**Background**

Workshops that make wire harnesses seal connector bodies with cold silicone glue, by hand, on the front and on the back. Our dealers want a four-axis benchtop glue dispensing robot for them: three straight axes and one that turns the work over, with its own glue supply beside it. One semi-skilled operator runs it.

**Goals**

- Needle travel over the work 300 x 300 x 100 mm; 600 mm/s in plan, 300 mm/s vertically; turning at 180 degrees/s.
- Payload 10 kg on the table and 5 kg on the vertical axis.
- Dots repeat within 0.1 mm.
- Five bodies per load, glued on both faces without being touched. The robot doesn't wait while work is loaded.
- The needle doesn't drip between dots.
- Glue is changed without tools.
- The vertical axis stays up when power fails.

**Constraints**

- Work: bodies 40.6 x 27.6 x 9 mm, with a tab of 10 x 4 x 5 mm on the back and four wires leaving toward one long side, still attached to the harness.
- Glue: 2600 ml cartridges, 108 mm diameter, 310 mm high, spout M22 x 1.5, 18 mm long. The glue needs 5 bar. Needles have Luer locks.
- Any pressure vessel stays under 50 bar litres, so that it needs no outside inspection.
- Robot within 600 x 700 x 900 mm (width, depth, height), without loose hoses and leads, and under 55 kg, for two people to lift. Complete with glue supply under 75 kg.
- 230 V, 350 W; shop air at 6 bar. Dry workshop, with glue drips and wire scraps.
- 300 a year, at a works cost of about 3,500 euros.
- We are a machine shop with sheet metal and welding. No single tool may cost over 3,000 euros, and our assemblers can't align axes by measuring.

# The design

**Turning the harness without winding up its wires**

The wires decide the layout. They leave each body toward one long side and stay on the harness. If I roll a bar of five bodies about its long axis, the unit stays low, but every half turn winds the wires round the bar. So I carry the bar at its middle, on an axis that points fore and aft, and let the wires run forward along that axis. They cross over at each turn but don't wind onto the bar.

The price is height. The bar is 250 mm long, so with its cradle it sweeps a radius of about 125.5 mm. I put the axis 150 mm above the table, which leaves 24 mm under the bar's end. The axis lies 1 mm above the floor of the nests. The glued faces then come 8 mm above the axis one way up and 1 mm above it the other way, at 344 and 337 mm from the floor. The needle travels from 433 down to 333 mm and reaches both. The back is glued through windows in bar, cradle and spindle.

An upright bar reaches 461 mm, above the raised needle. During each turn, therefore, either the head stands at one end of its travel or the table comes to the front. I accept that, because a higher bridge would sway more.

Three bars come with the robot. One is on the machine while others are loaded on rests beside it. A bar drops onto two pins, and magnets hold its 1.7 N with over 20 N. Silicone pegs keep the bodies in when they hang upside down.

**Bridge or arm**

The table moves in Y and the head in X and Z. An arm on one column would leave the table more open. With payload I estimate the moving head at 11 kg, or 108 N. At the far end of travel that hangs 397 mm from the column's middle. A 35 x 103 mm column, free over 540 mm, tilts by 108 x 397 x 540 / (69,000 x 232,000) = 0.0014 rad, so the head sinks by more than 0.5 mm across the travel. Two columns and a beam remove that. Sideways, at the 42 N the X drive gives when running, each column takes 21 N and bends 0.07 mm even if the beam's corners give no help. This has to settle before a dot is placed.

The beam would need a 12 kg block if milled from solid (460 x 103 x 94 mm). I extrude it in 6063, as I do the columns, the Z housing, the Y bed and the profiles of the base. At 300 a year a die pays and should stay within the tooling limit, and the sections bring cable ways and screw bosses with them. Rail seats, pilots, windows and holes are then machined. The side plates are 7.94 mm steel, since the columns bolt to them.

Nobody will align axes by measuring, so dowels locate most joints from the deck up to the valve holder. Each pair is pressed into one piece. In the other, one dowel has a round hole and the second a slot 1 mm longer than wide, which takes up the error in their distance.

**Three axes at 600 mm/s**

A ball screw of 5 mm lead would have to turn at 7,200 rpm, where a stepper has no useful torque. A 20-tooth pulley with a 3 mm pitch belt moves 60 mm a turn, so 600 mm/s needs only 600 rpm. The 1.2 N m steppers give 1.2 / 0.00955, or about 125 N, at standstill; I count on 42 N for X and 47 N for Y at speed. At 2.5 m/s² X needs 11 x 2.5 = 28 N. Y, with about 15.5 kg including payload, needs 39 N. The rest covers friction. Both reach full speed in 72 mm.

X and Y each run on two size 12 rails, 60 mm apart, with four blocks. The 5 kg payload at the needle, 137 mm ahead of the X blocks, adds 50 x 137 / 60 / 2 = 57 N to each block, and these carry kilonewtons.

Z has to lift 64 N. A tension spring takes 7 N of that at the top and 21 N at the bottom, so at steady speed the motor lifts at most 57 N, against the 84 N it gives. A belt doesn't hold by itself, so the Z motor has a power-off brake: 1.5 / 0.00955 = 157 N against 64 N.

All three axes share pulley, idler, belt section, tensioner and clamp, which keeps purchasing cheap. There are no encoders. Each axis finds home at a slotted sensor, and polyurethane pads stop a runaway: the loaded table brings 0.5 x 15.5 x 0.6² = 2.8 J. That a pad takes this has to be tested.

The turning axis needs little torque. Reaching 180 degrees/s in 0.1 s takes about 0.0013 x 31 = 0.04 N m, and it gives 0.9 N m there. A 0.45 N m stepper through a 3:1 belt gives 1.35 N m, enough to hold the bar against 11 N at a pin. The motor sits under the spindle, in a box behind the bar.

**Glue at one pressure**

A ram on the cartridge's follower is the obvious feed. But a 40 mm cylinder at 6 bar pushes 754 N, and over the 105 mm bore that makes only 0.9 bar. For 5 bar I would need a bore of about 96 mm. Instead the cartridge stands in a closed tank, and regulated air presses on the follower. The cartridge's wall has the same pressure on both sides. The 40 mm ram remains, to set the follower on the glue and bleed it.

The tank is a 168 x 5 mm steel tube, 158 mm inside and 340 mm from floor to rim. That is 6.7 litres; with the relief valve at 6 bar it makes 40 bar litres. The lid sees 14.8 kN at 6 bar: 7.1 kN goes to the hinge and 7.7 kN to one M10 swing bolt, which then carries 133 MPa. A T-handle tightens it. Its hub sits in a 3 mm recess, so the bolt can't swing away until the handle has been backed off well past the point where the seal lets go. The cartridge's spout screws into a stainless socket, so the tank stays clean.

The tank's trolley measures 797 mm to the top of the ram. Even empty, it should stand a push up there of a fifth of its weight. That takes 0.2 x 797 = 159 mm from its centre of gravity to the nearest line between two wheels. Castors 226 mm apart would leave about 98 mm with their wheels turned inward, and 25 N would tip it. So they stand 352 mm apart and 390 mm from front to rear, under a plate of 400 x 438 mm. That leaves about 161 mm, and at 24.7 kg the trolley takes 24.7 x 9.81 x 161 / 797 = 49 N. That is 1 per cent over on estimated weights, so not yet shown: the built trolley has to be pushed.

At the needle a 4 mm plunger opens downward by 5 mm. To shut, its head rises into a lip seal and goes on by 1.2 mm, which draws 15 mm³ back from the needle. A plain shut-off valve would leave that glue to drip.

**Leads, assembly and service**

X and head leads rise inside the left column; the head's go on through a cable chain on top of the beam. The turning unit's leads come up through the deck into a second chain. Glue hose and air tubes hang free. Motors and sensors have sockets, and the grommets are slit, so leads are laid with their plugs on.

The pan gets its electrics first. Then come the left side plate, front profile, finished Y axis and right side plate. The left column, the beam with its X axis and the right column follow, then the Z housing with its drive, the valve, table and turn-over unit. The rear profile closes the base once all leads are plugged in. Four screws free it again, and board and drivers lie behind it.

**Check against the brief**

- Travel 300 x 300 x 100 mm: met. Speeds: met on calculated force, and to be confirmed under full load.
- Payloads of 10 and 5 kg: met on drives, guides and brake.
- Repeatability of 0.1 mm: to be tested.
- Five bodies, both faces, loading beside the machine: met.
- No drips: 15 mm³ of suck-back; to be tested with the glue.
- Cartridge change without tools: met.
- Z on power failure: held with 157 N against 64 N. The drop before the brake bites is to be tested.
- Drips and scraps: all three straight axes are covered, but slots stay open along both sides of each: 8 mm on Y, 10 mm on X and 6 mm on Z. Not shown; to be tried with scraps before release.
- Size: 530 mm wide, about 632 mm deep with the pendant's plug in front, 812 mm high: met.
- Mass: about 48 kg for the robot, by estimate: met. With the glue supply 48 + 25 = 73 kg, by estimate and without glue: met, but close enough to the 75 kg to be weighed. A full cartridge adds about 2.6 kg of glue. If the limit includes that, it is missed, and the 8.7 kg trolley plate has to be lightened and the tipping sum redone.
- Power: the motors take at most 3 x 2.8 + 1.5 = 9.9 A at 24 V, or 238 W. Board, brake, valve and fan add 16 W, and at the supply's 88 per cent that makes 289 W from the mains, under 350 W: met.
- Vessel: 40 bar litres: met. It works at the 5 bar that the glue needs.
- Assembly without measuring: missed for Z. Dowels run from the base to the beam and from the X carriage to the valve holder, but the carriage's screws have 0.2 mm of play 55 mm from its middle, so Z can lean 0.4 mm over its 100 mm. The carriage needs a shoulder against its guide blocks. On X and Y only one rail has a shoulder to lie against; the other is set by running the carriage along it. Carriages, table and turning unit are centred only by their screws, so the dots' positions have to be taught on each robot.
- Tools: I expect each extrusion die to stay under 3,000 euros; not costed.
- Cost: not costed; dies and robot need quotes before release. Shared drive parts, steppers without encoders and extruded sections serve it.

Weak spots remain. Lost steps show only at the next homing. The turning axis has no brake, so a hard push moves it. The needle stops 147 mm above the table, so flat work needs a riser. At 6 bar I estimate that the lid lifts 0.35 mm between hinge and bolt; the 5 mm seal ring would keep 19 per cent squeeze, which a pressure test must show.

design.py (build123d, millimetres) builds the pieces and their assembly, and ends with product, the parts list, where each made piece names the folder of its shop programs. Its other words: bodies: what moves as one, the first standing still; joins: how the copies of a body hold; joints: a tree, each at 0 in the pose drawn; stops: copies that meet at the end of a range; loops: pins that close a linkage; couples: gears, screws, belts and cables; springs: their two ends; cables: drawn only; order: each copy with the way it comes from, and how far; show: about six seconds of the product at work; beside: lies by the product; carries: the load of its use; yearly: how many are made in a year; spec: the ratings, loads, sizes and flows of such a product; drives: what moves each axis; tools: tool points with their payload. Part 1 of 5:

FILE: design.py
"""Four-axis benchtop dispensing robot with a turn-over fixture and a 2600 ml ram tank."""
import math
from functools import cache

from build123d import *


# ---------------------------------------------------------------- standard sizes
G18, G14 = 9.73, 13.16  # ISO 228 pipe threads G1/8 and G1/4
PITCH = {3: 0.5, 4: 0.7, 5: 0.8, 6: 1, 8: 1.25, 10: 1.5, 12: 1.25, 30: 1.5, G18: 0.907, G14: 1.337}
TAP_DRILL = {3: 2.5, 4: 3.3, 5: 4.2, 6: 5, 8: 6.8, 10: 8.5, 12: 10.8, 30: 28.5, G18: 8.8, G14: 11.8}
CLEARANCE = {3: 3.4, 4: 4.5, 5: 5.5, 6: 6.6, 8: 9}
CLINCH = {4: (5.4, 7.9), 5: (6.4, 8.7)}  # hole and body of self-clinching nuts
COUNTERBORE = {3: 6.2, 4: 7.8, 6: 11, 8: 14}
PRESS, SLIP = 0.02, 0.02  # the hole that holds a dowel is reamed this much under size, the one that it locates this much over
DOWEL_IN, DOWEL_OUT = 7, 5  # how deep a 4 x 12 dowel sits in each
DOWEL_SEAT = DOWEL_OUT + 0.8  # the depth of a blind hole or slot for its free end
DOWEL_SLOT = 1  # the second dowel of a pair stands in a slot that is this much longer than wide
BEARING_SEAT = 25.99  # 26 M7, for bearing 6000

# ---------------------------------------------------------------- base
BASE_HALF, BASE_DEPTH, FOOT_H, DECK_Z = 230, 590, 30, 140
SIDE_T, PROFILE_T, PAN_T, FLOOR_T = 7.94, 3, 2.28, 8
INNER_HALF = BASE_HALF - SIDE_T
LOOSE_HALF = INNER_HALF - 0.1  # pan and rear profile slide in between the side plates
SLOPE_Y, NOSE_TOP, NOSE_BOTTOM, APRON_Y = 50, 107, 83, 12
NOSE = [(SLOPE_Y, DECK_Z), (0, NOSE_TOP), (0, NOSE_BOTTOM), (APRON_Y, NOSE_BOTTOM - 3), (APRON_Y, FOOT_H)]
DECK_Y = (68, 560)
DECK_MID, DECK_HALF, T_SLOT_X, DECK_RIB = sum(DECK_Y) / 2, 202.8, 213, 22
LEDGE_X, LEDGE_T, LEDGE_SCREWS, LEDGE_DOWELS = 197, 7.5, (-225, -135, -45, 45, 135, 225), (-180, 180)  # the deck lies on the rails' ledges
FRONT_PORTS = [(60, 133.5), (6.5, 94), (18.5, 36.5)]  # (y, z) of the screw bosses
REAR_PORTS = [(583.5, 122), (583.5, 48)]
DECK_SCREWS, DECK_DOWELS = [(DECK_MID + y, 125) for y in (-214, -46, 46, 214)], [(DECK_MID + y, 125) for y in (-190, 190)]
PAN_Y, PAN_LIP = (31, 571), 24
PAN_SCREWS = [(y, 46) for y in (90, 300, 520)]
PAN_TOP = FOOT_H + PAN_T
FEET = [(x, y) for x in (-190, 190) for y in (85, 520)]
BUTTON_X, STOP_X = (13, 63, 163), 113
ROCKER_AT, SOCKET_AT = (163, 53), (-169, 51)  # (x, z) on the apron
JACK_POSTS = [(SOCKET_AT[0] + s * 12.5, SOCKET_AT[1]) for s in (-1, 1)]  # DE-9: 25 apart
SOCKET_SHELL = (19.3, 10.7)  # rear shell of a DE-9, IEC 60807-3
INLET_AT, FAN_AT = (120, 85), (-60, 85)  # (x, z) on the rear wall
INLET_SCREWS = [(INLET_AT[0] + s * 20, INLET_AT[1]) for s in (-1, 1)]  # IEC 60320 C14 flange: 40 apart
SUPPLY_AT, RELAY_AT, STRIP_AT, BOARD_AT, EARTH_AT = (145, 360), (20, 310), (20, 190), (5, 430), (150, 495)
DRIVERS_AT = {"Y": (-135, 215), "R": (-135, 300), "X": (-135, 385), "Z": (-135, 470)}  # board and drivers lie within reach from the rear
SUPPLY_HOLES, DRIVER_HOLES, RELAY_HOLES, STRIP_HOLES, EAR_T = (50, 150), [(-56, 0), (56, 0)], [(-24, 0), (24, 0)], [(-42, 0), (42, 0)], 4
EARTH_BAR_AT, EARTH_BAR_HOLES = (40, 520), [(-34, 0), (34, 0)]
FRONT_EARTH_X, REAR_EARTH_X, DECK_EARTH, SIDE_EARTH = 90, 30, (318, 48), (545, 85)
TRAY_SCREWS = [(x + u, y + v) for centres, holes in ((DRIVERS_AT.values(), DRIVER_HOLES), ([RELAY_AT], RELAY_HOLES), ([STRIP_AT], STRIP_HOLES), ([EARTH_BAR_AT], EARTH_BAR_HOLES))
               for x, y in centres for u, v in holes]
BOARD_SIZE, BOARD_T, STANDOFF_H = (130, 120), 1.6, 10
BOARD_SCREWS = [(x, y) for x in (-60, 60) for y in (-55, 55)]
BOARD_TOP = FOOT_H + STANDOFF_H + BOARD_T
HEADERS = {"Y step": (-57, -36), "R step": (-57, -18), "X step": (-57, 0), "Z step": (-57, 18), "pendant": (-42, -52), "Y home": (-25, -52),
           "button 1": (-10, -52), "button 2": (3, -52), "button 3": (16, -52), "stop": (38, -52), "power": (57, -36), "relay": (57, 36),
           "X home": (-42, 52), "Z home": (-26, 52), "valve": (-10, 52), "brake": (12, 52), "R home": (40, 52)}  # sockets on the board

# ---------------------------------------------------------------- bridge
COLUMN_W, COLUMN_Y, COLUMN_Z, COLUMN_WALL, COLUMN_END = 35, (375, 478), (60, 693), 4, 10
COLUMN_MID = sum(COLUMN_Y) / 2
COLUMN_BOLTS = [(y, z) for y in (394, 459) for z in (74, 106)]
COLUMN_DOWELS = [(394, 90), (459, 90)]
DUCT_D, DUCT_LOW, DUCT_HIGH = 32, (COLUMN_MID, 90), (440, 646)  # cable way through the left column
CAP_T, CAP_SCREWS = 3.04, [(0, -46.5), (0, 46.5)]
BRIDGE_HALF = BASE_HALF + COLUMN_W
BEAM_Z, BEAM_HALF, BEAM_LIP, BEAM_WALL = 646, 47, 2.5, 6
BEAM_BOLTS, BEAM_DOWELS = [(v, w) for v in (-39, 39) for w in (-3, -54)], [(-41, 5), (41, 5)]
X_COVER_HALF, X_COVER_T, BACK_T = 34.5, 10, 1.52
COVER_SCREW_X, COVER_SCREW_V = 258, 15

# ---------------------------------------------------------------- linear axes
# Each axis has a frame of its own: u along the travel from the carriage's home, v across, w up from the floor of the belt's trough.
HEAD_X, X_FLOOR_Y, Z_FLOOR_Y, Z_HOME, Y_HOME = -150, 408, 354, 670, 152
AXIS = {"X": Plane((HEAD_X, X_FLOOR_Y, BEAM_Z), (1, 0, 0), (0, -1, 0)).location,
        "Y": Plane((0, Y_HOME, DECK_Z), (0, 1, 0), (0, 0, 1)).location,
        "Z": Plane((HEAD_X, Z_FLOOR_Y, Z_HOME), (0, 0, -1), (0, -1, 0)).location}
TRAVEL = {"X": 300, "Y": 300, "Z": 100}
SPAN = {"X": (-BASE_HALF - HEAD_X, BASE_HALF - HEAD_X), "Y": (DECK_Y[0] - Y_HOME, DECK_Y[1] - Y_HOME), "Z": (-138, 175)}
MOTOR_AT = {"X": (347, 0), "Y": (-52, 0), "Z": (-90, 14)}
IDLER_AT = {"X": (-40, 0), "Y": (368, 0), "Z": (137, 14)}
MOTOR_HOLES, MOTOR_PILOT = 47.14, 38.1  # NEMA 23
MOTOR_L, BRAKE_L = 56, 38  # the Z motor has a brake on its back, which closes without power
PULLEY_TEETH, BELT_PITCH, PULLEY_D, BELT_T, BELT_W = 20, 3, 18.34, 1.2, (4.75, 19.75)  # HTD 3M, 15 wide
LEAD = PULLEY_TEETH * BELT_PITCH
WHEEL_W, FLANGE_D, SHIM_T, WHEEL_PLAY = (3.5, 21), 23, 0.5, 0.1
SEAT_W, SHOULDER_W, CARRIAGE_W, CHANNEL_W, TROUGH_HALF, CHANNEL_HALF = 8, 10.5, 21, 25, 19, 16
RAIL_V, RAIL_U, RAIL_HALF, BLOCK_U = 30, (-57, 357), 6, 27.3  # MGN12
RAIL_HOLES = [-37.5 + 25 * k for k in range(16)]
RAIL_SCREWS = [(u, s * RAIL_V) for s in (-1, 1) for u in RAIL_HOLES]
BLOCKS = [(a * BLOCK_U, s * RAIL_V) for s in (-1, 1) for a in (-1, 1)]
Z_RAIL_V, Z_RAIL_U, Z_RAIL_HALF, Z_BLOCK_W = -18, (-52, 152), 7.5, 24  # MGN15
Z_RAIL_SCREWS = [(-30 + 40 * k, Z_RAIL_V) for k in range(5)]
Z_BLOCKS = [(-24, Z_RAIL_V), (24, Z_RAIL_V)]
BLOCK_THREAD, Z_BLOCK_THREAD, BLOCK_SCREW_W = 3.5, 4, {"X": 26, "Y": 24, "Z": 28.5}  # the screws stop 0.5 short of the blocks' thread depth
STOP_SIZE, STOP_H, STOP_HOLES, STOP_GAP = (16, 12), {"X": 18, "Y": 18, "Z": 23}, [(4, 0), (12, 0)], {"X": 1.5, "Y": 1.5, "Z": 2}
STOP_TOP, STOP_FOOT, STOP_GROOVE = {"X": 20, "Y": 20, "Z": STOP_H["Z"]}, 3, 9
BUFFER_T, BUFFER_W, BUFFER_H = {"X": 12, "Y": 12, "Z": 6}, {"X": 27, "Y": 27, "Z": STOP_SIZE[1]}, 8  # each pad stops its loaded axis from full speed
SENSOR_U, SENSOR_V, SENSOR_HOLES = -65, {"X": RAIL_V, "Y": RAIL_V, "Z": -40}, [(-9, -3), (-9, 3)]
SENSOR_WAY, SENSOR_SOCKET = 7.5, 5  # each sensor's keyed socket stands in a hole that passes its lead's plug
CARRIAGE_HALF, FLAG_W, FLAG_DEPTH = 50, 24.5, 8
CLAMP_HOLES = [(-9, 4.5), (9, 4.5)]
COMB_HALF, COMB_BACK, COMB_LOW, COMB_TOP, COMB_SCREWS = 21.5, 15, 4.5, 20, [(-13.5, 12), (13.5, 12)]
IDLER_BORE, IDLER_RELIEF, IDLER_SEAT = 7.5, 9.5, (10.99, 5)  # 11 N7, for bearing 685
IDLER_PIN, IDLER_PIN_SEAT = 4.99, 4.97  # 5 g6: it slips through the bearings and is tight only in the fork
COMB_TEETH = [(BELT_PITCH * (k + 0.5), PULLEY_D / 2 - 0.3) for k in range(-7, 7)]
FORK_H, FORK_TAIL, FORK_WING, FORK_SLOTS, JACK_W = 24.5, 32, 6, [(26, -9.5), (26, 9.5)], 11
POST_V, POST_TOP, X_PLATE_TOP = 39.5, X_FLOOR_Y - Z_FLOOR_Y - FLOOR_T, 31  # the X carriage's posts pass the cover's edges
POST_U, MOUNT_V = (21, 34), (-29.5, 28)  # the head's screws lie clear of the Z rail, belt and spring
Y_HALF, Y_HEIGHT, Y_PLATE_TOP, Y_ARM_V, END_T = 60, 31, 28, 65, 4.76
Y_BED_SCREWS, Y_BED_DOWELS = [(u, s * 48) for u in (-30, 160, 350) for s in (-1, 1)], [(-50, -48), (370, -48)]
Y_END_LOW, Y_END_HIGH = [(-45, 6), (45, 6)], [(-56, 26), (56, 26)]
Z_HALF, Z_WALL, Z_WALL_W, Z_FRONT_W, Z_COVER_HALF, Z_COVER_T, Z_CAP_T = 50, 3, 54, 59, 41, 1.52, 4
Z_CAP_SCREWS = [(-25, -4), (25, -4)]
Z_COVER_INSET, Z_COVER_V = 8, 14.5
Z_COVER_SCREWS = [(u, s * Z_COVER_V) for u in (SPAN["Z"][0] + Z_COVER_INSET, SPAN["Z"][1] - Z_COVER_INSET) for s in (-1, 1)]
Z_MOUNT = [(Z_HOME - BEAM_Z + a * POST_V, v) for a in (-1, 1) for v in MOUNT_V]
Z_DOWELS = [(Z_HOME - BEAM_Z + a * POST_V, 0) for a in (-1, 1)]
SLIDE_PLATE_TOP, SLIDE_TOP = 32, 63
SPRING_U, SPRING_V, SPRING_W, POST_D = (-126, 44), 39, 10.5, 7
POST_PROFILE, POST_RELIEF = [(2, -7), (2.5, -6.5), (2.5, 0), (POST_D / 2, 0), (POST_D / 2, 17)], (3.8, (-1.6, 0))  # an M5 stud
SPRING_D, SPRING_WIRE, SPRING_COILS, SPRING_FREE = 14, 1.2, 72, 111  # 7 to 21 N: at mid-stroke it balances slide and valve
SPRING_FITTED = SPRING_U[1] - SPRING_U[0] - POST_D
HOOD_U, HOOD_W, HOOD_WALL = (SPAN["Z"][0], -58), (-118, -FLOOR_T), 3  # box tube 100 x 80 x 3
HOOD_STUDS, HOOD_STUD_L = [(-132.5, -44.5), (-132.5, 17), (-63.5, -28), (-80, 44.6)], 125  # they run along the hood's walls and locate it
SOLENOID_AT, SOLENOID_HOLES = (-100, -12), [(-8, -10), (8, 10)]
HOOD_LID_T, SOLENOID_LEAD, LEAD_HOLE = 3.04, (-126, 2), 11
HOSE_EYES, HOSE_EYE = [(-102, -64), (-76, -64)], 16  # hold the glue hose and the two air tubes

# ---------------------------------------------------------------- tool plate and valve (heights above the floor)
TOOL_HALF, TOOL_U, TOOL_T, TOOL_HOLE_V = 55, (-18, 182), 8, 47.5
TOOL_ROWS = [-39.5 + 35.5 * k for k in range(5)]
TOOL_DOWEL_ROWS = [(a + b) / 2 for a, b in zip(TOOL_ROWS[1:], TOOL_ROWS[2:])]  # one for each height at which the plate can be set
VALVE_Y, NEEDLE_Z = 255, 433
HOLDER_T, HOLDER_HALF, HOLDER_TAPER, HOLDER_SCREW_Z = 8, 15, (477, 492), (502, 520)
HOLDER_DOWEL_Z = (494, 538)
HOLDER_FACE = Z_FLOOR_Y - SLIDE_TOP - TOOL_T - HOLDER_T - VALVE_Y
RINGS = {"upper": dict(z=530, h=16, outer=35, bore=24.1, half=HOLDER_HALF, screw=11), "lower": dict(z=461, h=12, outer=24, bore=12.1, half=9, screw=4.5)}
BODY_D, BODY_Z, CHAMBER_D, CHAMBER_TOP, INLET_Z, INLET_FLAT = 24, (506, 604), 7.5, 588, 575, 10.5
NOZZLE_D, NOZZLE_COLLAR, NOZZLE_END, LUER_END, SPIGOT_L = 12, 16, 463, 452, 8
NOZZLE_SEAT = RINGS["lower"]["z"] + RINGS["lower"]["h"]  # the collar stands on the lower ring and sets the needle's height
NOZZLE_THREAD, NOZZLE_BORE, NOZZLE_FLOOR = 6.5, 6, 478  # M6 for the Luer lock; the room that the plunger's head opens into
NOZZLE_SPIGOT = [(4.3, SPIGOT_L), (5, SPIGOT_L - 0.7), (5, 0), (BODY_D / 2, 0)]  # (radius, z) from the shoulder
NOZZLE_NOSE = [(d / 2, z - BODY_Z[0]) for d, z in ((NOZZLE_D - 1, NOZZLE_END), (NOZZLE_D, NOZZLE_END + 0.5), (NOZZLE_D, NOZZLE_SEAT), (NOZZLE_COLLAR, NOZZLE_SEAT),
                                                   (NOZZLE_COLLAR, HOLDER_TAPER[0]), (BODY_D, HOLDER_TAPER[1]))]
NOZZLE_RELIEF = (8.6, (0, 2))  # behind the thread
NOZZLE_GLAND, STEM_GLAND = (13.5, 1.2), (8, 6)  # diameter and depth, for an O-ring 10 x 1.5 and a packing that is longer than the stroke
SPOOL_SEAL, SPOOL_SEAL_Z = (9, 4), BODY_Z[0] + SPIGOT_L  # diameter and height; the nozzle holds it against a shoulder
SPOOL_LIP, SPOOL_HEEL = 3, 4.4  # the lips face up, toward the glue: their height above the heel, and the heel's bore
# A suck-back valve: the plunger opens downward, until its waist stands in the seal. To shut, its head rises into the seal's lip
# and goes on by SUCK_BACK, which draws 15 mm3 back from the needle; the plunger's thread and nut set this
PLUNGER_D, PLUNGER_Z, PLUNGER_THREAD, VALVE_STROKE, SUCK_BACK = 4, (512, 635), 10, 5, 1.2
WAIST_D, WAIST_L, WAIST_TAPER, HEAD_L = 2, 3, 2, SPOOL_SEAL_Z + SPOOL_LIP + SUCK_BACK - PLUNGER_Z[0]
PLUNGER_TIP = [(1.2, 0), (PLUNGER_D / 2, 1.5), (PLUNGER_D / 2, HEAD_L), (WAIST_D / 2, HEAD_L + WAIST_TAPER), (WAIST_D / 2, HEAD_L + WAIST_TAPER + WAIST_L),
               (PLUNGER_D / 2, HEAD_L + 2 * WAIST_TAPER + WAIST_L)]
CLOSER_D, CLOSER_WIRE, CLOSER_COILS, CLOSER_FREE = 10, 1, 6, 22.5  # 15 N keep the valve shut without air; the glue's pressure on the plunger is balanced
YOKE_HALF, YOKE_H, YOKE_FLOOR, YOKE_GAP, ACTUATOR_H = 17, 32, 6, 18, 34
YOKE_SCREWS, ACTUATOR_SCREWS = [(0, -8), (0, 8)], [(-12, -12), (12, 12)]  # the cylinder's holes are 24 square
ACTUATOR_Z, ACTUATOR_PORTS, ROD_OUT = BODY_Z[1] + YOKE_H, (10, 27), 7
CLOSER_Z = (BODY_Z[1] + YOKE_FLOOR, ACTUATOR_Z - ROD_OUT - 3)  # from the yoke's floor to the washer under the nut

# ---------------------------------------------------------------- table and turn-over unit
TABLE_SIZE, TABLE_T, TABLE_Y, TABLE_Z, TABLE_GRID = 196, 8, 195, 178, 40
TABLE_SCREWS = [(s * Y_ARM_V, Y_HOME - TABLE_Y + u) for s in (-1, 1) for u in (-28, 28)]
UNIT_HALF, UNIT_Y, UNIT_T = 89, (103 - TABLE_Y, 275 - TABLE_Y), 6
UNIT_SCREWS = [(s * 2 * TABLE_GRID, k * TABLE_GRID) for s in (-1, 1) for k in (-2, 0)]
BOX_Z, BOX_TOP, BOX_HALF, BOX_DEPTH, CHEEK_T, SKIN_T = TABLE_Z + TABLE_T + UNIT_T, 354, 61, 163, 9.53, 1.21
BOX_INNER = BOX_HALF - CHEEK_T
R_Y, R_Z, BAR_Z = 108, 336, 331  # the axis lies just over the nests' floor, so that both faces of the work come within the needle's stroke
R_AXIS = Plane((0, R_Y, R_Z), (1, 0, 0), (0, -1, 0)).location  # z toward the operator, y up
BOX = Pos(0, R_Y, R_Z)
PLATE_T, FRONT_PLATE_LOW, MOTOR_PLATE_Z, R_CENTRES = 12, -52, -36, 77.3  # a key reaches the motor's screws under the front plate
PLATE_HOLES = [(-22.5, 9), (22.5, 9), (22.5, -37)]
CHEEK_SCREWS = [(PLATE_T / 2, 8), (PLATE_T / 2, -42), (PLATE_T / 2 - MOTOR_PLATE_Z, 8), (PLATE_T / 2 - MOTOR_PLATE_Z, -92)]
CHEEK_DOWELS = [(y, z + step) for (y, z), step in zip(CHEEK_SCREWS, (-12, 12, -12, 12))]  # they keep the two bearings in line
CHEEK_FEET, APRON_SCREWS, HOOD_BACK_Z = (25, 145), [(18, -64), (18, -129)], (-4, -129)
LOOP_HOLES, CHEEK_DUCT, CHEEK_DUCT_D = [(92, -5), (92, -40)], (127, -133), 16
R_TEETH, R_SMALL_D, R_LARGE_D, R_BELT_Z, R_HUB_Z = (16, 48), 9.68, 30.05, (-32.5, -26.5), -20.5  # GT2
CRADLE_D, CRADLE_Z, CRADLE_STEP, CRADLE_CROWN, SPINDLE_D = 40, (1, 41), 9.5, 7.5, 10
CLIP_GROOVE = 1.05
SPINDLE_SLIP, SPINDLE_SEAT = (SPINDLE_D - 0.01) / 2, (SPINDLE_D + 0.01) / 2  # g6 under pulley and rear bearing, m5 in the front one
SPINDLE_SHAFT = [(4.5, -53), (SPINDLE_SLIP, -52.5), (SPINDLE_SLIP, -10), (SPINDLE_SEAT, -9), (SPINDLE_SEAT, 0), (7, 0), (7, CRADLE_Z[0]), (CRADLE_D / 2, CRADLE_Z[0])]
SPINDLE_FLOAT = 0.3  # takes up the plates' tolerances
SPINDLE_GROOVE = (MOTOR_PLATE_Z - PLATE_T - SPINDLE_FLOAT - CLIP_GROOVE, MOTOR_PLATE_Z - PLATE_T - SPINDLE_FLOAT)
R_FLAG_ANGLE, R_FLAG_Z, R_FLAG_ROOT, R_SENSOR_AT = 207, 4.5, 15, (-28, -37)
R_SENSOR_HOLES, R_SENSOR_LEAD, R_SENSOR_EAR = [(-5.5, 0), (5.5, 0)], (0, -8), 2.4
BAR_LENGTH, BAR_Y, BAR_T, WORK_Y = 250, (-19, 16), 6, 82
NESTS, NEST_SIZE, NEST_DEPTH, WINDOW = [(47.5 * k, 0) for k in range(-2, 3)], (41, 28), 2, (20, 10)
# A loaded bar is dropped onto the cradle's two pins and pulled off by hand; two pairs of magnets hold its 1.7 N with over 20 N
CRADLE_Y, CRADLE_T, CRADLE_TONGUE = (-9, BAR_Y[1]), 6, -15
CRADLE_SCREWS, CRADLE_DOWELS = [(-7, 10), (7, -10)], [(-7, -10), (7, 10)]
BAR_PINS, BAR_PIN_OUT, BAR_PIN_HOLE, WORK_H = [(-120.5, 4), (120.5, 4)], 3, 4.03, 9
MAGNETS, MAGNET_D, MAGNET_T = [(-71.25, 3.5), (71.25, 3.5)], 10, 2  # between the nests
PEG_AT, PEG_HOLE = (14, 7), 4.5  # rubber pegs in two of its holes keep the work in the nest upside down
PEGS, PEG_HEAD, PEG_COLLAR = [PEG_AT, (-PEG_AT[0], -PEG_AT[1])], (7, 1.2), (6, 1)  # head and collar lock each peg in the bar
REST_H = 36
BARS = [Pos(0, WORK_Y, BAR_Z), Pos(283, 156, REST_H) * Rot(0, 0, 86), Pos(320, 154, REST_H) * Rot(0, 0, 86)]
PLUGS = [(-106, 10, 241), (-70, 10, 234), (-38, 10, 261), (-29, 10, 246), (139, -20, 269),
         (372, 112, 3), (384, 165, 3), (404, 196, 3), (418, 232, 3), (424, 268, 3)]

# ---------------------------------------------------------------- cable chains
LINK_PITCH, LINK_H, LINK_W, LINK_FLEX, CHAIN_LIFT = 21, 18, 30, 51, 9.2
END_HOLES, END_LENGTH = [(18, -6), (18, 6)], 26
X_CHAIN_Y, Y_CHAIN_X, X_ANCHOR_X, Y_ANCHOR_Y, X_END_X, Y_END_Y = 440, 117, -119, 405, -90, 178
X_END_Z, Y_END_Z, CHAIN_DUCT, CHAIN_DUCT_D, BRACKET_T = Z_HOME - HOOD_U[0] - HOOD_WALL - LINK_H / 2, 200, 52, 22, 2.28
CHAIN = {"X": dict(at=Pos(X_ANCHOR_X, X_CHAIN_Y, COLUMN_Z[1] + CHAIN_LIFT), links=23, lying=8, rise=X_END_Z - COLUMN_Z[1] - CHAIN_LIFT, end=X_END_X - X_ANCHOR_X, way=1),
         "Y": dict(at=Pos(Y_CHAIN_X, Y_ANCHOR_Y, DECK_Z + CHAIN_LIFT) * Rot(0, 0, -90), links=18, lying=4, rise=Y_END_Z - DECK_Z - CHAIN_LIFT, end=Y_ANCHOR_Y - Y_END_Y, way=-1)}
BRACKET_SCREWS = [(Y_END_Y - TABLE_Y + y, TABLE_T / 2) for y in (11, 23)]

# ---------------------------------------------------------------- ram tank and trolley
TROLLEY, TROLLEY_X, TROLLEY_Y, TROLLEY_TOP, TROLLEY_T, PAD_T = Pos(-494, 276, 0) * Rot(0, 0, 4), (-200, 200), (-240, 198), 66, 6.35, 9.53
CASTOR_H, CASTOR_TRAIL, CASTOR_WHEEL = TROLLEY_TOP - TROLLEY_T - PAD_T, 13, 38
CASTORS = [(-176, -216, -90), (176, -216, -90), (-176, 174, 0), (176, 174, 20)]  # x, y, swivel; so far apart that a fifth of the weight, pushed at the ram's top, doesn't tip it
TANK = Pos(-492, 215, 0) * Rot(0, 0, -12)  # +x toward the hinge
TANK_D, TANK_WALL, TANK_TOP, RIM_D, RIM_T, TANK_FLOOR_T, TANK_BOLT_R = 168, 5, 418, 182, 12, 12, 69
TANK_FLOOR_PLAY = 0.4  # the laser-cut floor drops into the tube's raw bore for welding
LINER_D, LINER_WALL, LINER_H, LINER_SEAT, GASKET_T = 114, 2, 270, 1, 3  # the cartridge stands 40 out of the liner, for the fingers
SPOUT_D, SPOUT_PITCH, SPOUT_L, SPOUT_NOSE = 22, 1.5, 18, (20, 4)  # the cartridge's spout, M22 x 1.5, and its plain end
GASKET_D, GASKET_SEAT = (14, 20), 2.4  # screwed home, the spout squeezes it by a fifth and the cartridge stands on the floor
LINER_Z = TROLLEY_TOP + TANK_FLOOR_T - LINER_SEAT
OUTLET_Z, OUTLET_FLANGE, OUTLET_FLATS, OUTLET_THREAD = (46, 59, 76.5), 42, 32, 15  # the socket's end, flange and top; its hexagon is free under the trolley
OUTLET_SEAT, OUTLET_GLAND = LINER_Z - SPOUT_L - GASKET_SEAT, (35.4, 1.5)  # O-ring 30 x 2
OUTLET_STUD, OUTLET_RELIEF = [(14, OUTLET_Z[2]), (15, OUTLET_Z[2] - 1), (15, TROLLEY_TOP), (OUTLET_FLANGE / 2, TROLLEY_TOP)], (27.8, (TROLLEY_TOP, TROLLEY_TOP + 2.5))  # M30 x 1.5
LID_D, LID_T, LID_EAR, LID_PAD = 190, 28, 116, 97
SEAL_CORD, LID_GROOVE, LID_GROOVE_H = 5, (163.4, 177), 3.7  # O-ring 170 x 5 under inner pressure, ISO 3601-2: it is sprung against the outer wall, which keeps it in the open lid
LID_TOP = TANK_TOP + LID_T
PIVOT_Z, SWING_X, HINGE_X, PIN_D, PIN_HEAD, LUG_T, LUG_GAP, LUG_R = 388, -98, 106, 10, 14, 7.94, 13, 12
KNUCKLE_T, KNUCKLE_HALF, KNUCKLE_TOP, KNUCKLE_THROAT = 24, 23, 62, 13
SPUR_D, SPUR_Z, SPUR_X, LID_OPEN = 12, -10, 36, 100  # the open lid leans on the tank's wall by this spur
KNUCKLE_BOLTS, KNUCKLE_PEGS, KNUCKLE_STOP = [(-11, 46), (11, 46)], [(0, -11), (0, 11)], 24
PIN_HOLE, KNUCKLE_DOWEL = PIN_D + 0.1, (0, KNUCKLE_BOLTS[0][1])  # the dowel takes the 7 kN that 6 bar put on the hinge
HINGE_GRIP, SWING_GRIP = 2 * KNUCKLE_HALF + 0.4, LUG_GAP + 2 * LUG_T + 0.4
HANDLE_D, HANDLE_H, HANDLE_THREAD, TOMMY_D, TOMMY_L = 26, 68, 29, 9, 112
HANDLE_SINK, HANDLE_FREE = 3, 1800  # the hub sits in a recess: it leaves it only after five turns, long after the lid's seal has let go
# The regulated air in the tank alone feeds the glue, at one pressure from full to empty. The ram sets the follower on the glue and bleeds it;
# its valve springs back to the middle, where both sides of the cylinder are vented.
PISTON_D, PISTON_T, PISTON_TOP, RAM_STROKE, ROD_THREAD = 104, 26, 416, 250, 24
RAM_D, RAM_H, RAM_CAP, RAM_PORTS = 43, 322, 17, [(9, -62), (313, 12)]  # ports: height, angle
NOSE_THREAD, NOSE_L = 16, 20  # M30 x 1.5; the nose's plain end closes the gland
RAM_GLAND, ROD_HOLE = (21.2, 3.3), 16.5  # an O-ring 16 x 3 in the lid seals the tank on the rod
RELIEF_AT, VENTS_AT = (-2, -36), [(47, 17), (-2, 52)]
REGULATOR_RISE, REGULATOR_ARM, SHUT_OFF_H = 60, 38, 32
STAND_H = REGULATOR_RISE - SHUT_OFF_H
REGULATOR = TANK * Pos(38, 37, LID_TOP + REGULATOR_RISE) * Rot(0, 0, 28)
SHUT_OFF = REGULATOR * Pos(0, REGULATOR_ARM, -REGULATOR_RISE)
VALVE_POST, VALVE_POST_SIZE, LEVER_SCREWS = TROLLEY * Pos(126, 184, TROLLEY_TOP), (20, 12.7, 158), [(0, 126), (0, 144)]
LEVER_VALVE = VALVE_POST * Pos(-11, -11, 135)
MANIFOLD_PORTS, MANIFOLD_RISE, EXHAUST_Z = (-12, 0, 12), 15, 17
GLUE_ELBOW, TANK_ELBOW = (8, 6, 13, 16, 32, 5), (G14, 8, 17, 26, 30, 8)  # thread, stud, size, rise, arm, bore
SMALL_ELBOW, AIR_ELBOW = (5, 4, 9, 9, 15, 2), (G18, 7, 12, 24, 18, 4)
HOSE_CLIP_AT, HOSE_CLIP_W = 23, 8  # along the glue elbow's arm
HOSE_END_D, TANK_CLIP_AT = 1.15 * GLUE_ELBOW[2], 21.5  # the hose has the same end and clip at the tank

# ---------------------------------------------------------------- teach pendant
PENDANT, PENDANT_SPLIT, PENDANT_H, PENDANT_SOCKET_Z = Pos(-182, 48, DECK_Z) * Rot(0, 0, -4), 10, 31, 17.5
KEY_X, KEY_Y = (-21, -7, 7, 21), (27, 37.5, 48, 58.5, 73, 84, 95, 109)

# ---------------------------------------------------------------- features
CUT = Mode.SUBTRACT
ORIGIN = [(0, 0)]
WAY = {"+x": (1, 0, 0), "-x": (-1, 0, 0), "+y": (0, 1, 0), "-y": (0, -1, 0), "+z": (0, 0, 1), "-z": (0, 0, -1)}


def on(side, level, points=ORIGIN, frame=Location()):
    """Places on the face that looks toward side, their z pointing out of it."""
    k = "xyz".index(side[1])
    return [frame * Plane((*p[:k], level, *p[k:]), (0, 1, 0) if k == 0 else (1, 0, 0), WAY[side]).location for p in points]


def around(centres, offsets):
    return [(a + u, b + v) for a, b in centres for u, v in offsets]


def corners(width, height, centres=ORIGIN):
    return around(centres, [(a * width / 2, b * height / 2) for a in (-1, 1) for b in (-1, 1)])


def both(half):
    return (-half, half)


def point(frame, x=0, y=0, z=0):
    return (frame * Pos(x, y, z)).position


def heading(frame, side="+z"):
    return point(frame, *WAY[side]) - frame.position


def outline(points):
    """A face through (x, y) or (x, y, corner radius)."""
    face = Face(Wire.make_polygon([p[:2] for p in points]))
    for x, y, radius in (p for p in points if len(p) == 3):
        face = face.fillet_2d(radius, [face.vertices().sort_by_distance((x, y, 0))[0]])
    return face


def strip(path, thickness, radius):
    """The section of a bent wall that lies to the left of path."""
    path = [Vector(p) for p in path]
    normals = [Vector(0, 0, 1).cross(b - a).normalized() for a, b in zip(path, path[1:])]
    right, left = [], []
    for p, m, n in zip(path, normals[:1] + normals, normals + normals[-1:]):
        q, turn = p + (m + n) * (thickness / (1 + m.dot(n))), m.cross(n).Z
        radii = [(), ()] if abs(turn) < 1e-9 else [(radius + thickness,), (radius,)][::1 if turn > 0 else -1]
        right.append((p.X, p.Y, *radii[0]))
        left.append((q.X, q.Y, *radii[1]))
    return outline(right + left[::-1])


def rect(x, y, radius=0, mode=Mode.ADD):
    with Locations((sum(x) / 2, sum(y) / 2)):
        if radius:
            RectangleRounded(abs(x[1] - x[0]), abs(y[1] - y[0]), radius, mode=mode)
        else:
            Rectangle(abs(x[1] - x[0]), abs(y[1] - y[0]), mode=mode)


def block(x, y, z, mode=Mode.ADD):
    with Locations((sum(x) / 2, sum(y) / 2, sum(z) / 2)):
        Box(abs(x[1] - x[0]), abs(y[1] - y[0]), abs(z[1] - z[0]), mode=mode)


def turned(profile, mode=Mode.ADD):
    """Revolves (radius, z) points about Z."""
    revolve(Plane.XZ * outline(profile), Axis.Z, mode=mode)


def to_axis(profile):
    return [(0, profile[0][1]), *profile, (0, profile[-1][1])]


def ring(inner, outer, z, mode=Mode.ADD):
    turned([(inner / 2, z[0]), (outer / 2, z[0]), (outer / 2, z[1]), (inner / 2, z[1])], mode)


def boss(places, d, height):
    with Locations(*places):
        Cylinder(d / 2, height, align=(Align.CENTER, Align.CENTER, Align.MIN))


def hexagon(place, flats, height, mode=Mode.ADD):
    r = flats / math.sqrt(3)
    extrude(place * outline([(r * math.cos(k * math.pi / 3), r * math.sin(k * math.pi / 3)) for k in range(6)]), height, mode=mode)


def drill(places, d, depth):
    with Locations(*places):
        Cylinder(d / 2, depth, align=(Align.CENTER, Align.CENTER, Align.MAX), mode=CUT)


def tap(places, d, depth):
    """A blind thread, drilled two pitches deeper."""
    drill(places, d, depth)
    drill(places, TAP_DRILL[d], depth + 2 * PITCH[d])


def ream(places, d, depth):
    """A blind H7 seat for a pin; it ends in the drill's point."""
    for at in places:
        revolve(at * (Plane.XZ * outline([(0, 0), (d / 2, 0), (d / 2, -depth), (0, -depth - 0.3 * d)])), Axis(at), mode=CUT)


def hole_and_slot(places, d, depth, blind=False):
    """For pairs of dowels that another piece holds: the slot points at the hole, and takes up the error in their distance."""
    for hole, slot in zip(places[::2], places[1::2]):
        (ream if blind else drill)([hole], d + SLIP, depth)
        with BuildSketch(Plane(slot.position, slot.position - hole.position, heading(slot)), mode=Mode.PRIVATE) as s:
            SlotCenterToCenter(DOWEL_SLOT, d + SLIP)
        extrude(s.sketch, depth, -heading(slot), mode=CUT)


def lead_in(places, d, size=0.5):
    with Locations(*places):
        Cone(d / 2, d / 2 + size, size, align=(Align.CENTER, Align.CENTER, Align.MAX), mode=CUT)


def counterbore(places, m, depth, sink):
    drill(places, CLEARANCE[m], depth)
    drill(places, COUNTERBORE[m], sink)


def countersink(places, m, depth):
    drill(places, CLEARANCE[m], depth)
    lead_in(places, CLEARANCE[m], (2.24 * m - CLEARANCE[m]) / 2)


def on_slope(x):
    """A place on the middle line of the sloped panel."""
    return Plane((x, SLOPE_Y / 2, (NOSE_TOP + DECK_Z) / 2), (1, 0, 0), (0, NOSE_TOP - DECK_Z, SLOPE_Y)).location


def profile_earths():
    """On a screw boss of the front profile and of the rear one."""
    (front_y, front_z), (rear_y, rear_z) = FRONT_PORTS[1], REAR_PORTS[0]
    return on("+y", front_y + 5, [(FRONT_EARTH_X, front_z)]) + on("-y", rear_y - 5, [(REAR_EARTH_X, rear_z)])


def ledge_holes(places):
    """Under both edges of the deck, in the Y axis' frame."""
    return [(DECK_MID - Y_HOME + u, v) for v in both(LEDGE_X) for u in places]


def stop_places(axis, frame=Location()):
    """Both end stops in their axis' frame, x pointing away from the carriage."""
    reach, v = CARRIAGE_HALF + STOP_GAP[axis] + BUFFER_T[axis], Z_RAIL_V if axis == "Z" else -RAIL_V
    return [frame * Pos(-reach, v, SEAT_W) * Rot(0, 0, 180), frame * Pos(TRAVEL[axis] + reach, v, SEAT_W)]


def stop_screws(axis, height=0, frame=Location()):
    return [at for stop in stop_places(axis, frame) for at in on("+z", height, STOP_HOLES, stop)]


def fork_at(axis):
    """The tensioner in its axis' frame, its tail away from the motor."""
    return Pos(*IDLER_AT[axis]) * Rot(0, 0, 0 if IDLER_AT[axis] > MOTOR_AT[axis] else 180)


def motor_screws(axis):
    return corners(MOTOR_HOLES, MOTOR_HOLES, [MOTOR_AT[axis]])


def sensor_screws(axis):
    return around([(SENSOR_U, SENSOR_V[axis])], SENSOR_HOLES)


def clamp_screws(axis):
    return around([(0, MOTOR_AT[axis][1])], CLAMP_HOLES)


def drive_holes(axis):
    """The motor's pilot and screws, the tensioner's screws and the way for the home sensor's lead."""
    drill(on("-z", -FLOOR_T, [MOTOR_AT[axis]]), MOTOR_PILOT + 0.1, 20)
    tap(on("-z", -FLOOR_T, motor_screws(axis)), 4, FLOOR_T + 0.5)
    drill(on("+z", 0, FORK_SLOTS, fork_at(axis)), 4, FLOOR_T)
    drill(on("-z", -FLOOR_T, [(SENSOR_U, SENSOR_V[axis])]), SENSOR_WAY, 20)


def carriage_holes(axis, top):
    """The channel over the belt, the belt clamp's screws and the seat of the home flag."""
    v = MOTOR_AT[axis][1]
    block(both(CARRIAGE_HALF), (v - CHANNEL_HALF, v + CHANNEL_HALF), (CARRIAGE_W, CHANNEL_W), CUT)
    countersink(on("+z", top, clamp_screws(axis)), 3, 10)
    ream(on("-x", -CARRIAGE_HALF, [(SENSOR_V[axis], FLAG_W)]), 3 - PRESS, FLAG_DEPTH + 1)


# ---------------------------------------------------------------- base
def make_side_plate():
    with BuildPart() as p:
        with BuildSketch(Plane.YZ):
            add(outline([*[(*q, r) for q, r in zip(NOSE, (5, 5, 5, 2, 5))], (BASE_DEPTH, FOOT_H, 8), (BASE_DEPTH, DECK_Z, 8)]))
        extrude(amount=SIDE_T)
        drill(on("-x", 0, FRONT_PORTS + REAR_PORTS + DECK_SCREWS + PAN_SCREWS), CLEARANCE[5], SIDE_T)
        drill(on("-x", 0, COLUMN_BOLTS), 8, SIDE_T)
        drill(on("-x", 0, COLUMN_DOWELS), 6 - PRESS, SIDE_T)
        hole_and_slot(on("-x", 0, DECK_DOWELS), 4, SIDE_T)
        drill(on("-x", 0, [DUCT_LOW]), DUCT_D, SIDE_T)
        drill(on("-x", 0, [SIDE_EARTH]), 4, SIDE_T)
    return p.part


def front_section():
    with BuildSketch() as s:
        add(strip([(DECK_Y[0], DECK_Z), *NOSE, (PAN_Y[0] - 1, FOOT_H)], PROFILE_T, 2))
        with Locations(FRONT_PORTS):
            RectangleRounded(10, 10, 3)
    return s.sketch


def make_front_profile():
    with BuildPart() as p:
        extrude(Plane.YZ * front_section(), INNER_HALF, both=True)
        tap(on("+x", INNER_HALF, FRONT_PORTS) + on("-x", -INNER_HALF, FRONT_PORTS), 5, 12)
        drill([on_slope(x) for x in BUTTON_X], 19.5, PROFILE_T)
        drill([on_slope(STOP_X)], 22.5, PROFILE_T)
        with BuildSketch(Plane.XZ.offset(-APRON_Y)):
            with Locations(ROCKER_AT):
                RectangleRounded(28, 22, 2)  # KCD4 cut-out
            with Locations(SOCKET_AT):
                RectangleRounded(SOCKET_SHELL[0] + 0.9, SOCKET_SHELL[1] + 0.9, 2)  # DE-9 cut-out, for front mounting
        extrude(amount=-PROFILE_T, mode=CUT)
        drill(on("-y", APRON_Y, JACK_POSTS), 3, PROFILE_T)
        tap(profile_earths()[:1], 4, 8)
    return p.part


def rear_section():
    with BuildSketch() as s:
        add(strip([(PAN_Y[1] + 1, FOOT_H), (BASE_DEPTH, FOOT_H), (BASE_DEPTH, DECK_Z), (DECK_Y[1], DECK_Z)], PROFILE_T, 5))
        with Locations(REAR_PORTS):
            RectangleRounded(10, 10, 1)
    return s.sketch


def make_rear_profile():
    """The service panel: four screws free it, and it draws out backward on its leads while the robot stands."""
    with BuildPart() as p:
        extrude(Plane.YZ * rear_section(), LOOSE_HALF, both=True)
        tap(on("+x", LOOSE_HALF, REAR_PORTS) + on("-x", -LOOSE_HALF, REAR_PORTS), 5, 12)
        with BuildSketch(Plane.XZ.offset(-BASE_DEPTH)):  # mains inlet and fan grille
            with Locations(INLET_AT):
                RectangleRounded(29, 33, 3)
            for k, length in enumerate((26, 44, 52, 56, 52, 44, 26), -3):
                with Locations((FAN_AT[0] + 8 * k, FAN_AT[1])):
                    SlotOverall(length, 5, rotation=90)
        extrude(amount=PROFILE_T, mode=CUT)
        drill(on("+y", BASE_DEPTH, INLET_SCREWS + corners(50, 50, [FAN_AT])), 3, PROFILE_T)
        tap(profile_earths()[1:], 4, 8)
    return p.part


def deck_rail_section():
    with BuildSketch() as s:
        rect((DECK_HALF + 0.2, INNER_HALF), (-DECK_RIB, 0))
        rect((LEDGE_X - 7, T_SLOT_X), (-FLOOR_T - LEDGE_T, -FLOOR_T))
        rect((T_SLOT_X - 3, T_SLOT_X + 3), (-3, 0), mode=CUT)  # T-slot for M5 nuts
        rect((T_SLOT_X - 5, T_SLOT_X + 5), (-7, -2.5), 0.5, CUT)
    return s.sketch


def make_deck_rail():
    screws, dowels = ([(y - DECK_MID, z - DECK_Z) for y, z in holes] for holes in (DECK_SCREWS, DECK_DOWELS))
    with BuildPart() as p:
        extrude(Plane.YZ * deck_rail_section(), DECK_Y[1] - DECK_MID, both=True)
        tap(on("+y", INNER_HALF, screws), 5, 12)
        ream(on("+y", INNER_HALF, dowels), 4 - PRESS, DOWEL_IN + 1)
        drill(on("+z", -FLOOR_T, [(u, LEDGE_X) for u in LEDGE_SCREWS]), CLEARANCE[3], LEDGE_T)
        drill(on("+z", -FLOOR_T, [(u, LEDGE_X) for u in LEDGE_DOWELS]), 4 - PRESS, LEDGE_T)
    return p.part


def make_deck():
    with BuildPart() as p:
        block(SPAN["Y"], both(DECK_HALF), (-FLOOR_T, 0))
        drive_holes("Y")
        drill(on("+z", 0, Y_BED_SCREWS + [DECK_EARTH]), 4, FLOOR_T)
        drill(on("+z", 0, Y_BED_DOWELS), 4 - PRESS, FLOOR_T)
        tap(on("-z", -FLOOR_T, ledge_holes(LEDGE_SCREWS)), 3, 5.5)
        hole_and_slot(on("-z", -FLOOR_T, ledge_holes(LEDGE_DOWELS)), 4, DOWEL_SEAT, blind=True)
        anchor = [(Y_ANCHOR_Y - Y_HOME, -Y_CHAIN_X)]
        drill(on("+z", 0, around(anchor, END_HOLES)), 3, FLOOR_T)
        drill(on("+z", 0, around(anchor, [(CHAIN_DUCT, 0)])), CHAIN_DUCT_D, FLOOR_T)
    return p.part


def make_pan():  # carries the electrics
    with BuildPart() as p:
        with BuildSketch(Plane.XZ.offset(-PAN_Y[1])):
            add(strip([(-LOOSE_HALF, PAN_LIP), (-LOOSE_HALF, 0), (LOOSE_HALF, 0), (LOOSE_HALF, PAN_LIP)], PAN_T, PAN_T))
        extrude(amount=PAN_Y[1] - PAN_Y[0])
        with BuildSketch():
            with Locations((110, 130)), GridLocations(12, 0, 8, 1):
                SlotOverall(70, 5, rotation=90)
        extrude(amount=PAN_T, mode=CUT)
        lip = [(y, z - FOOT_H) for y, z in PAN_SCREWS]
        drill(on("+x", LOOSE_HALF, lip) + on("-x", -LOOSE_HALF, lip), CLINCH[5][0], PAN_T)
        drill(on("-z", 0, FEET), CLEARANCE[8], PAN_T)
        drill(on("-z", 0, corners(*SUPPLY_HOLES, [SUPPLY_AT])), CLEARANCE[4], PAN_T)
        drill(on("-z", 0, TRAY_SCREWS + [EARTH_AT]), CLINCH[4][0], PAN_T)
        drill(on("-z", 0, around([BOARD_AT], BOARD_SCREWS)), 4.2, PAN_T)
    return p.part


def make_controller_board():
    with BuildPart() as p:
        with BuildSketch():
            Rectangle(*BOARD_SIZE)
        extrude(amount=BOARD_T)
        drill(on("-z", 0, BOARD_SCREWS), 3.2, BOARD_T)
    return p.part


# ---------------------------------------------------------------- bridge
def column_section():
    with BuildSketch() as s:
        rect(both(COLUMN_W / 2), COLUMN_Y, 2)
        rect(both(COLUMN_W / 2 - COLUMN_WALL), (COLUMN_Y[0] + COLUMN_END, COLUMN_Y[1] - COLUMN_END), 2, CUT)
        with Locations(corners(COLUMN_W, 90, [(0, COLUMN_MID)])):
            Rectangle(1.6, 2, mode=CUT)  # two shallow lines down each side
    return s.sketch


def make_column(side):
    """side: -1 the left column, which carries the cables and the X belt's jack screw, 1 the right one."""
    inner, outer = (("-x", -COLUMN_W / 2), ("+x", COLUMN_W / 2))[::side]
    beam, dowels = ([(X_FLOOR_Y - w, BEAM_Z + v) for v, w in holes] for holes in (BEAM_BOLTS, BEAM_DOWELS))
    cover = [(side * (COVER_SCREW_X - BASE_HALF - COLUMN_W / 2), BEAM_Z + v) for v in both(COVER_SCREW_V)]
    with BuildPart() as p:
        extrude(Plane.XY.offset(COLUMN_Z[0]) * column_section(), COLUMN_Z[1] - COLUMN_Z[0])
        for m, holes in ((8, COLUMN_BOLTS), (6, beam)):  # the screws bear on the inner wall and go in through the outer
            drill(on(*inner, holes), CLEARANCE[m], COLUMN_WALL)
            drill(on(*outer, holes), COUNTERBORE[m], COLUMN_WALL)
        hole_and_slot(on(*inner, COLUMN_DOWELS), 6, COLUMN_WALL)
        hole_and_slot(on(*inner, dowels), 4, COLUMN_WALL)
        tap(on("-y", COLUMN_Y[0], cover) + on("+y", COLUMN_Y[1], cover), 3, 7.5)
        tap(on("+z", COLUMN_Z[1], around([(0, COLUMN_MID)], CAP_SCREWS)), 4, 9)
        if side < 0:
            drill(on(*inner, [DUCT_LOW]), DUCT_D + 4, COLUMN_WALL)
            drill(on(*inner, [DUCT_HIGH]), DUCT_D, COLUMN_WALL)
            drill(on(*inner, [(X_FLOOR_Y - JACK_W, BEAM_Z)]), CLEARANCE[4], COLUMN_WALL)
            drill(on(*outer, [(X_FLOOR_Y - JACK_W, BEAM_Z)]), COUNTERBORE[4], COLUMN_WALL)
    return p.part


def make_column_cap():
    with BuildPart() as p:
        with BuildSketch():
            RectangleRounded(COLUMN_W, COLUMN_Y[1] - COLUMN_Y[0], 2)
        extrude(amount=CAP_T)
        drill(on("-z", 0, CAP_SCREWS), CLEARANCE[4], CAP_T)
    return p.part

def beam_section():
    front, back = X_FLOOR_Y - COLUMN_Y[0], X_FLOOR_Y - COLUMN_Y[1]
    with BuildSketch() as s:
        rect((0, BEAM_HALF), (-FLOOR_T, 0))
        rect((TROUGH_HALF, BEAM_HALF), (0, SEAT_W))
        rect((RAIL_V + RAIL_HALF + 0.5, BEAM_HALF), (0, SHOULDER_W))
        rect((BEAM_HALF - BEAM_LIP, BEAM_HALF), (0, front))
        rect((BEAM_HALF - BEAM_WALL, BEAM_HALF), (back, 0))
        rect((33, BEAM_HALF - 2), (BEAM_BOLTS[1][1] - 6, BEAM_BOLTS[1][1] + 6), 3)
        mirror(about=Plane.YZ)
        rect((-BEAM_HALF, -RAIL_V - RAIL_HALF), (0, SHOULDER_W))  # the master rail's shoulder
    return s.sketch


def make_beam():
    with BuildPart() as p:
        extrude(Plane.YZ.offset(SPAN["X"][0]) * beam_section(), 2 * BASE_HALF, (1, 0, 0))
        drive_holes("X")
        tap(on("+z", SEAT_W, RAIL_SCREWS), 3, 7.5)
        tap(on("+z", SEAT_W, sensor_screws("X")), 3, 6)
        tap(stop_screws("X"), 4, 8.5)
        tap(on("-x", SPAN["X"][0], BEAM_BOLTS) + on("+x", SPAN["X"][1], BEAM_BOLTS), 6, 14)
        ream(on("-x", SPAN["X"][0], BEAM_DOWELS) + on("+x", SPAN["X"][1], BEAM_DOWELS), 4 - PRESS, DOWEL_IN + 1)
        anchor = [(X_ANCHOR_X - HEAD_X, X_FLOOR_Y - X_CHAIN_Y)]
        drill(on("+y", BEAM_HALF, around(anchor, [(-u, w) for u, w in END_HOLES])), 3, BEAM_WALL)
        drill(on("+y", BEAM_HALF, around(anchor, [(-CHAIN_DUCT, 0)])), CHAIN_DUCT_D, BEAM_WALL)
    return p.part


def x_cover_section():
    with BuildSketch() as s:
        add(strip([(X_COVER_HALF, 0), (X_COVER_HALF, 4), (X_COVER_HALF - 8, X_COVER_T), (0, X_COVER_T)], 2.5, 2))
        rect((COVER_SCREW_V - 3, COVER_SCREW_V + 3), (0, X_COVER_T))
        mirror(about=Plane.YZ)
    return s.sketch


def make_x_cover():
    with BuildPart() as p:
        extrude(Plane.YZ * x_cover_section(), BRIDGE_HALF, both=True)
        drill(on("-z", 0, corners(2 * COVER_SCREW_X, 2 * COVER_SCREW_V)), CLEARANCE[3], X_COVER_T)
    return p.part


def make_beam_back():
    with BuildPart() as p:
        with BuildSketch():
            RectangleRounded(2 * BRIDGE_HALF - 2, 2 * BEAM_HALF, 2)
            with Locations((HEAD_X + MOTOR_AT["X"][0] - 10, 0)), GridLocations(10, 0, 7, 1):
                SlotOverall(50, 4, rotation=90, mode=CUT)
        extrude(amount=BACK_T)
        drill(on("-z", 0, corners(2 * COVER_SCREW_X, 2 * COVER_SCREW_V)), CLEARANCE[3], BACK_T)
    return p.part


def make_x_carriage():
    with BuildPart() as p:
        block(both(CARRIAGE_HALF), both(POST_V + 4), (CARRIAGE_W, BLOCK_SCREW_W["X"]))
        with BuildSketch(Plane.XY.offset(CHANNEL_W)):
            with Locations(corners(sum(POST_U), 2 * POST_V)):
                Rectangle(POST_U[1] - POST_U[0], 8)
            with Locations((0, -POST_V), (0, POST_V)):
                Rectangle(26, 8)
        extrude(amount=POST_TOP - CHANNEL_W)
        with BuildSketch(Plane.XY.offset(CHANNEL_W)):
            add(outline([(-CARRIAGE_HALF, -26), (CARRIAGE_HALF, -26), (CARRIAGE_HALF, 26), (-39, 26, 4), (-39, 33, 2), (-CARRIAGE_HALF, 33)]))
        extrude(amount=X_PLATE_TOP - CHANNEL_W)
        carriage_holes("X", X_PLATE_TOP)
        counterbore(on("+z", X_PLATE_TOP, corners(20, 20, BLOCKS)), 3, 10, X_PLATE_TOP - BLOCK_SCREW_W["X"])
        tap(on("+z", POST_TOP, [(u, v) for u in MOUNT_V for v in both(POST_V)]), 4, 9.5)
        ream(on("+z", POST_TOP, [(0, -POST_V), (0, POST_V)]), 4 - PRESS, 8)
    return p.part


# ---------------------------------------------------------------- shared by the three belt axes
def make_tensioner():
    with BuildPart() as p:
        block((-8, FORK_TAIL), both(15), (0, FORK_WING))
        with BuildSketch():
            add(outline([(-8, -15), (19, -15), (19, -5, 4), (FORK_TAIL, -5), (FORK_TAIL, 5), (19, 5, 4), (19, 15), (-8, 15)]))
        extrude(amount=FORK_H)
        block((19, FORK_TAIL), both(15), (JACK_W + 5, FORK_H), CUT)
        block((-8, 14), both(15), (WHEEL_W[0] - SHIM_T - WHEEL_PLAY, WHEEL_W[1] + SHIM_T + WHEEL_PLAY), CUT)
        chamfer(p.edges().group_by(Axis.X)[0], 0.5)  # leads the idler in
        with BuildSketch():
            with Locations(FORK_SLOTS):
                SlotCenterToCenter(3, CLEARANCE[4])
        extrude(amount=FORK_WING, mode=CUT)
        drill(on("-z", 0), IDLER_PIN_SEAT, FORK_H)
        lead_in(on("+z", FORK_H), IDLER_PIN_SEAT, 0.3)
        tap(on("+x", FORK_TAIL, [(0, JACK_W)]), 4, 12)
    return p.part


def make_belt_clamp():
    """A comb that takes seven teeth of each end of the belt; a set screw keeps each end in."""
    with BuildPart() as p:
        block(both(COMB_HALF), (0, COMB_BACK), (COMB_LOW, CHANNEL_W))
        block(both(COMB_HALF), (PULLEY_D / 2, PULLEY_D / 2 + BELT_T), (COMB_LOW, COMB_TOP), CUT)
        drill(on("-z", COMB_LOW, COMB_TEETH), 2, COMB_TOP - COMB_LOW)
        tap(on("+z", CHANNEL_W, CLAMP_HOLES), 3, 10)
        drill(on("+y", COMB_BACK, COMB_SCREWS), 3, COMB_BACK - PULLEY_D / 2 - BELT_T)
    return p.part


def make_end_stop(axis):
    with BuildPart() as p:
        block((0, STOP_SIZE[0]), both(STOP_SIZE[1] / 2), (0, STOP_H[axis]))
        if axis != "Z":  # a head backs the wide pad, above the rail's shoulder; the screws' heads lie in its groove
            block((0, STOP_SIZE[0]), both(BUFFER_W[axis] / 2), (STOP_FOOT, STOP_TOP[axis]))
            block((0, STOP_SIZE[0]), both(STOP_GROOVE / 2), (STOP_H[axis], STOP_TOP[axis]), CUT)
        drill(on("-z", 0, STOP_HOLES), CLEARANCE[4], STOP_H[axis])
    return p.part


# ---------------------------------------------------------------- Y axis
def y_bed_section():
    with BuildSketch() as s:
        rect((0, Y_HALF), (0, 3))
        rect((TROUGH_HALF, Y_HALF), (0, SEAT_W))
        rect((RAIL_V + RAIL_HALF + 0.5, Y_HALF), (0, SHOULDER_W))
        rect((Y_HALF - 3, Y_HALF), (0, 14))
        mirror(about=Plane.YZ)
        rect((-Y_HALF, -RAIL_V - RAIL_HALF), (0, SHOULDER_W))  # the master rail's shoulder
    return s.sketch


def make_y_bed():
    with BuildPart() as p:
        extrude(Plane.YZ.offset(SPAN["Y"][0]) * y_bed_section(), DECK_Y[1] - DECK_Y[0], (1, 0, 0))
        with BuildSketch():  # windows for the pulley and the tensioner
            rect((IDLER_AT["Y"][0] - 16, SPAN["Y"][1] + 10), both(CHANNEL_HALF), 6.5)
            with Locations(MOTOR_AT["Y"]):
                Circle(14)
        extrude(amount=SEAT_W, mode=CUT)
        drill(on("+z", SEAT_W, RAIL_SCREWS + sensor_screws("Y")), 3, SEAT_W)
        drill(stop_screws("Y"), 4, SEAT_W)
        drill(on("+z", SEAT_W, [(SENSOR_U, SENSOR_V["Y"])]), SENSOR_WAY, SEAT_W)
        counterbore(on("+z", SHOULDER_W, Y_BED_SCREWS), 4, SHOULDER_W, 5.5)
        hole_and_slot(on("+z", SHOULDER_W, Y_BED_DOWELS), 4, SHOULDER_W)
        tap(on("-x", SPAN["Y"][0], Y_END_LOW) + on("+x", SPAN["Y"][1], Y_END_LOW), 4, 9)
    return p.part


def y_cover_section():
    with BuildSketch() as s:
        add(outline([(0, Y_HEIGHT), (0, Y_HEIGHT - 1.6), (52.5, Y_HEIGHT - 1.6, 1), (52.5, 22, 1), (Y_HALF, 22, 1), (Y_HALF, Y_HEIGHT, 1)]))
        mirror(about=Plane.YZ)
    return s.sketch


def make_y_cover():
    with BuildPart() as p:
        extrude(Plane.YZ.offset(SPAN["Y"][0]) * y_cover_section(), DECK_Y[1] - DECK_Y[0], (1, 0, 0))
        tap(on("-x", SPAN["Y"][0], Y_END_HIGH) + on("+x", SPAN["Y"][1], Y_END_HIGH), 3, 7)
    return p.part


def make_y_end_plate(jack=False):
    with BuildPart() as p:
        with BuildSketch(Plane.YZ):
            rect(both(Y_HALF), (0.2, Y_HEIGHT), 1)
        extrude(amount=END_T)
        drill(on("-x", 0, Y_END_LOW + [(0, JACK_W)] * jack), CLEARANCE[4], END_T)
        drill(on("-x", 0, Y_END_HIGH), CLEARANCE[3], END_T)
    return p.part
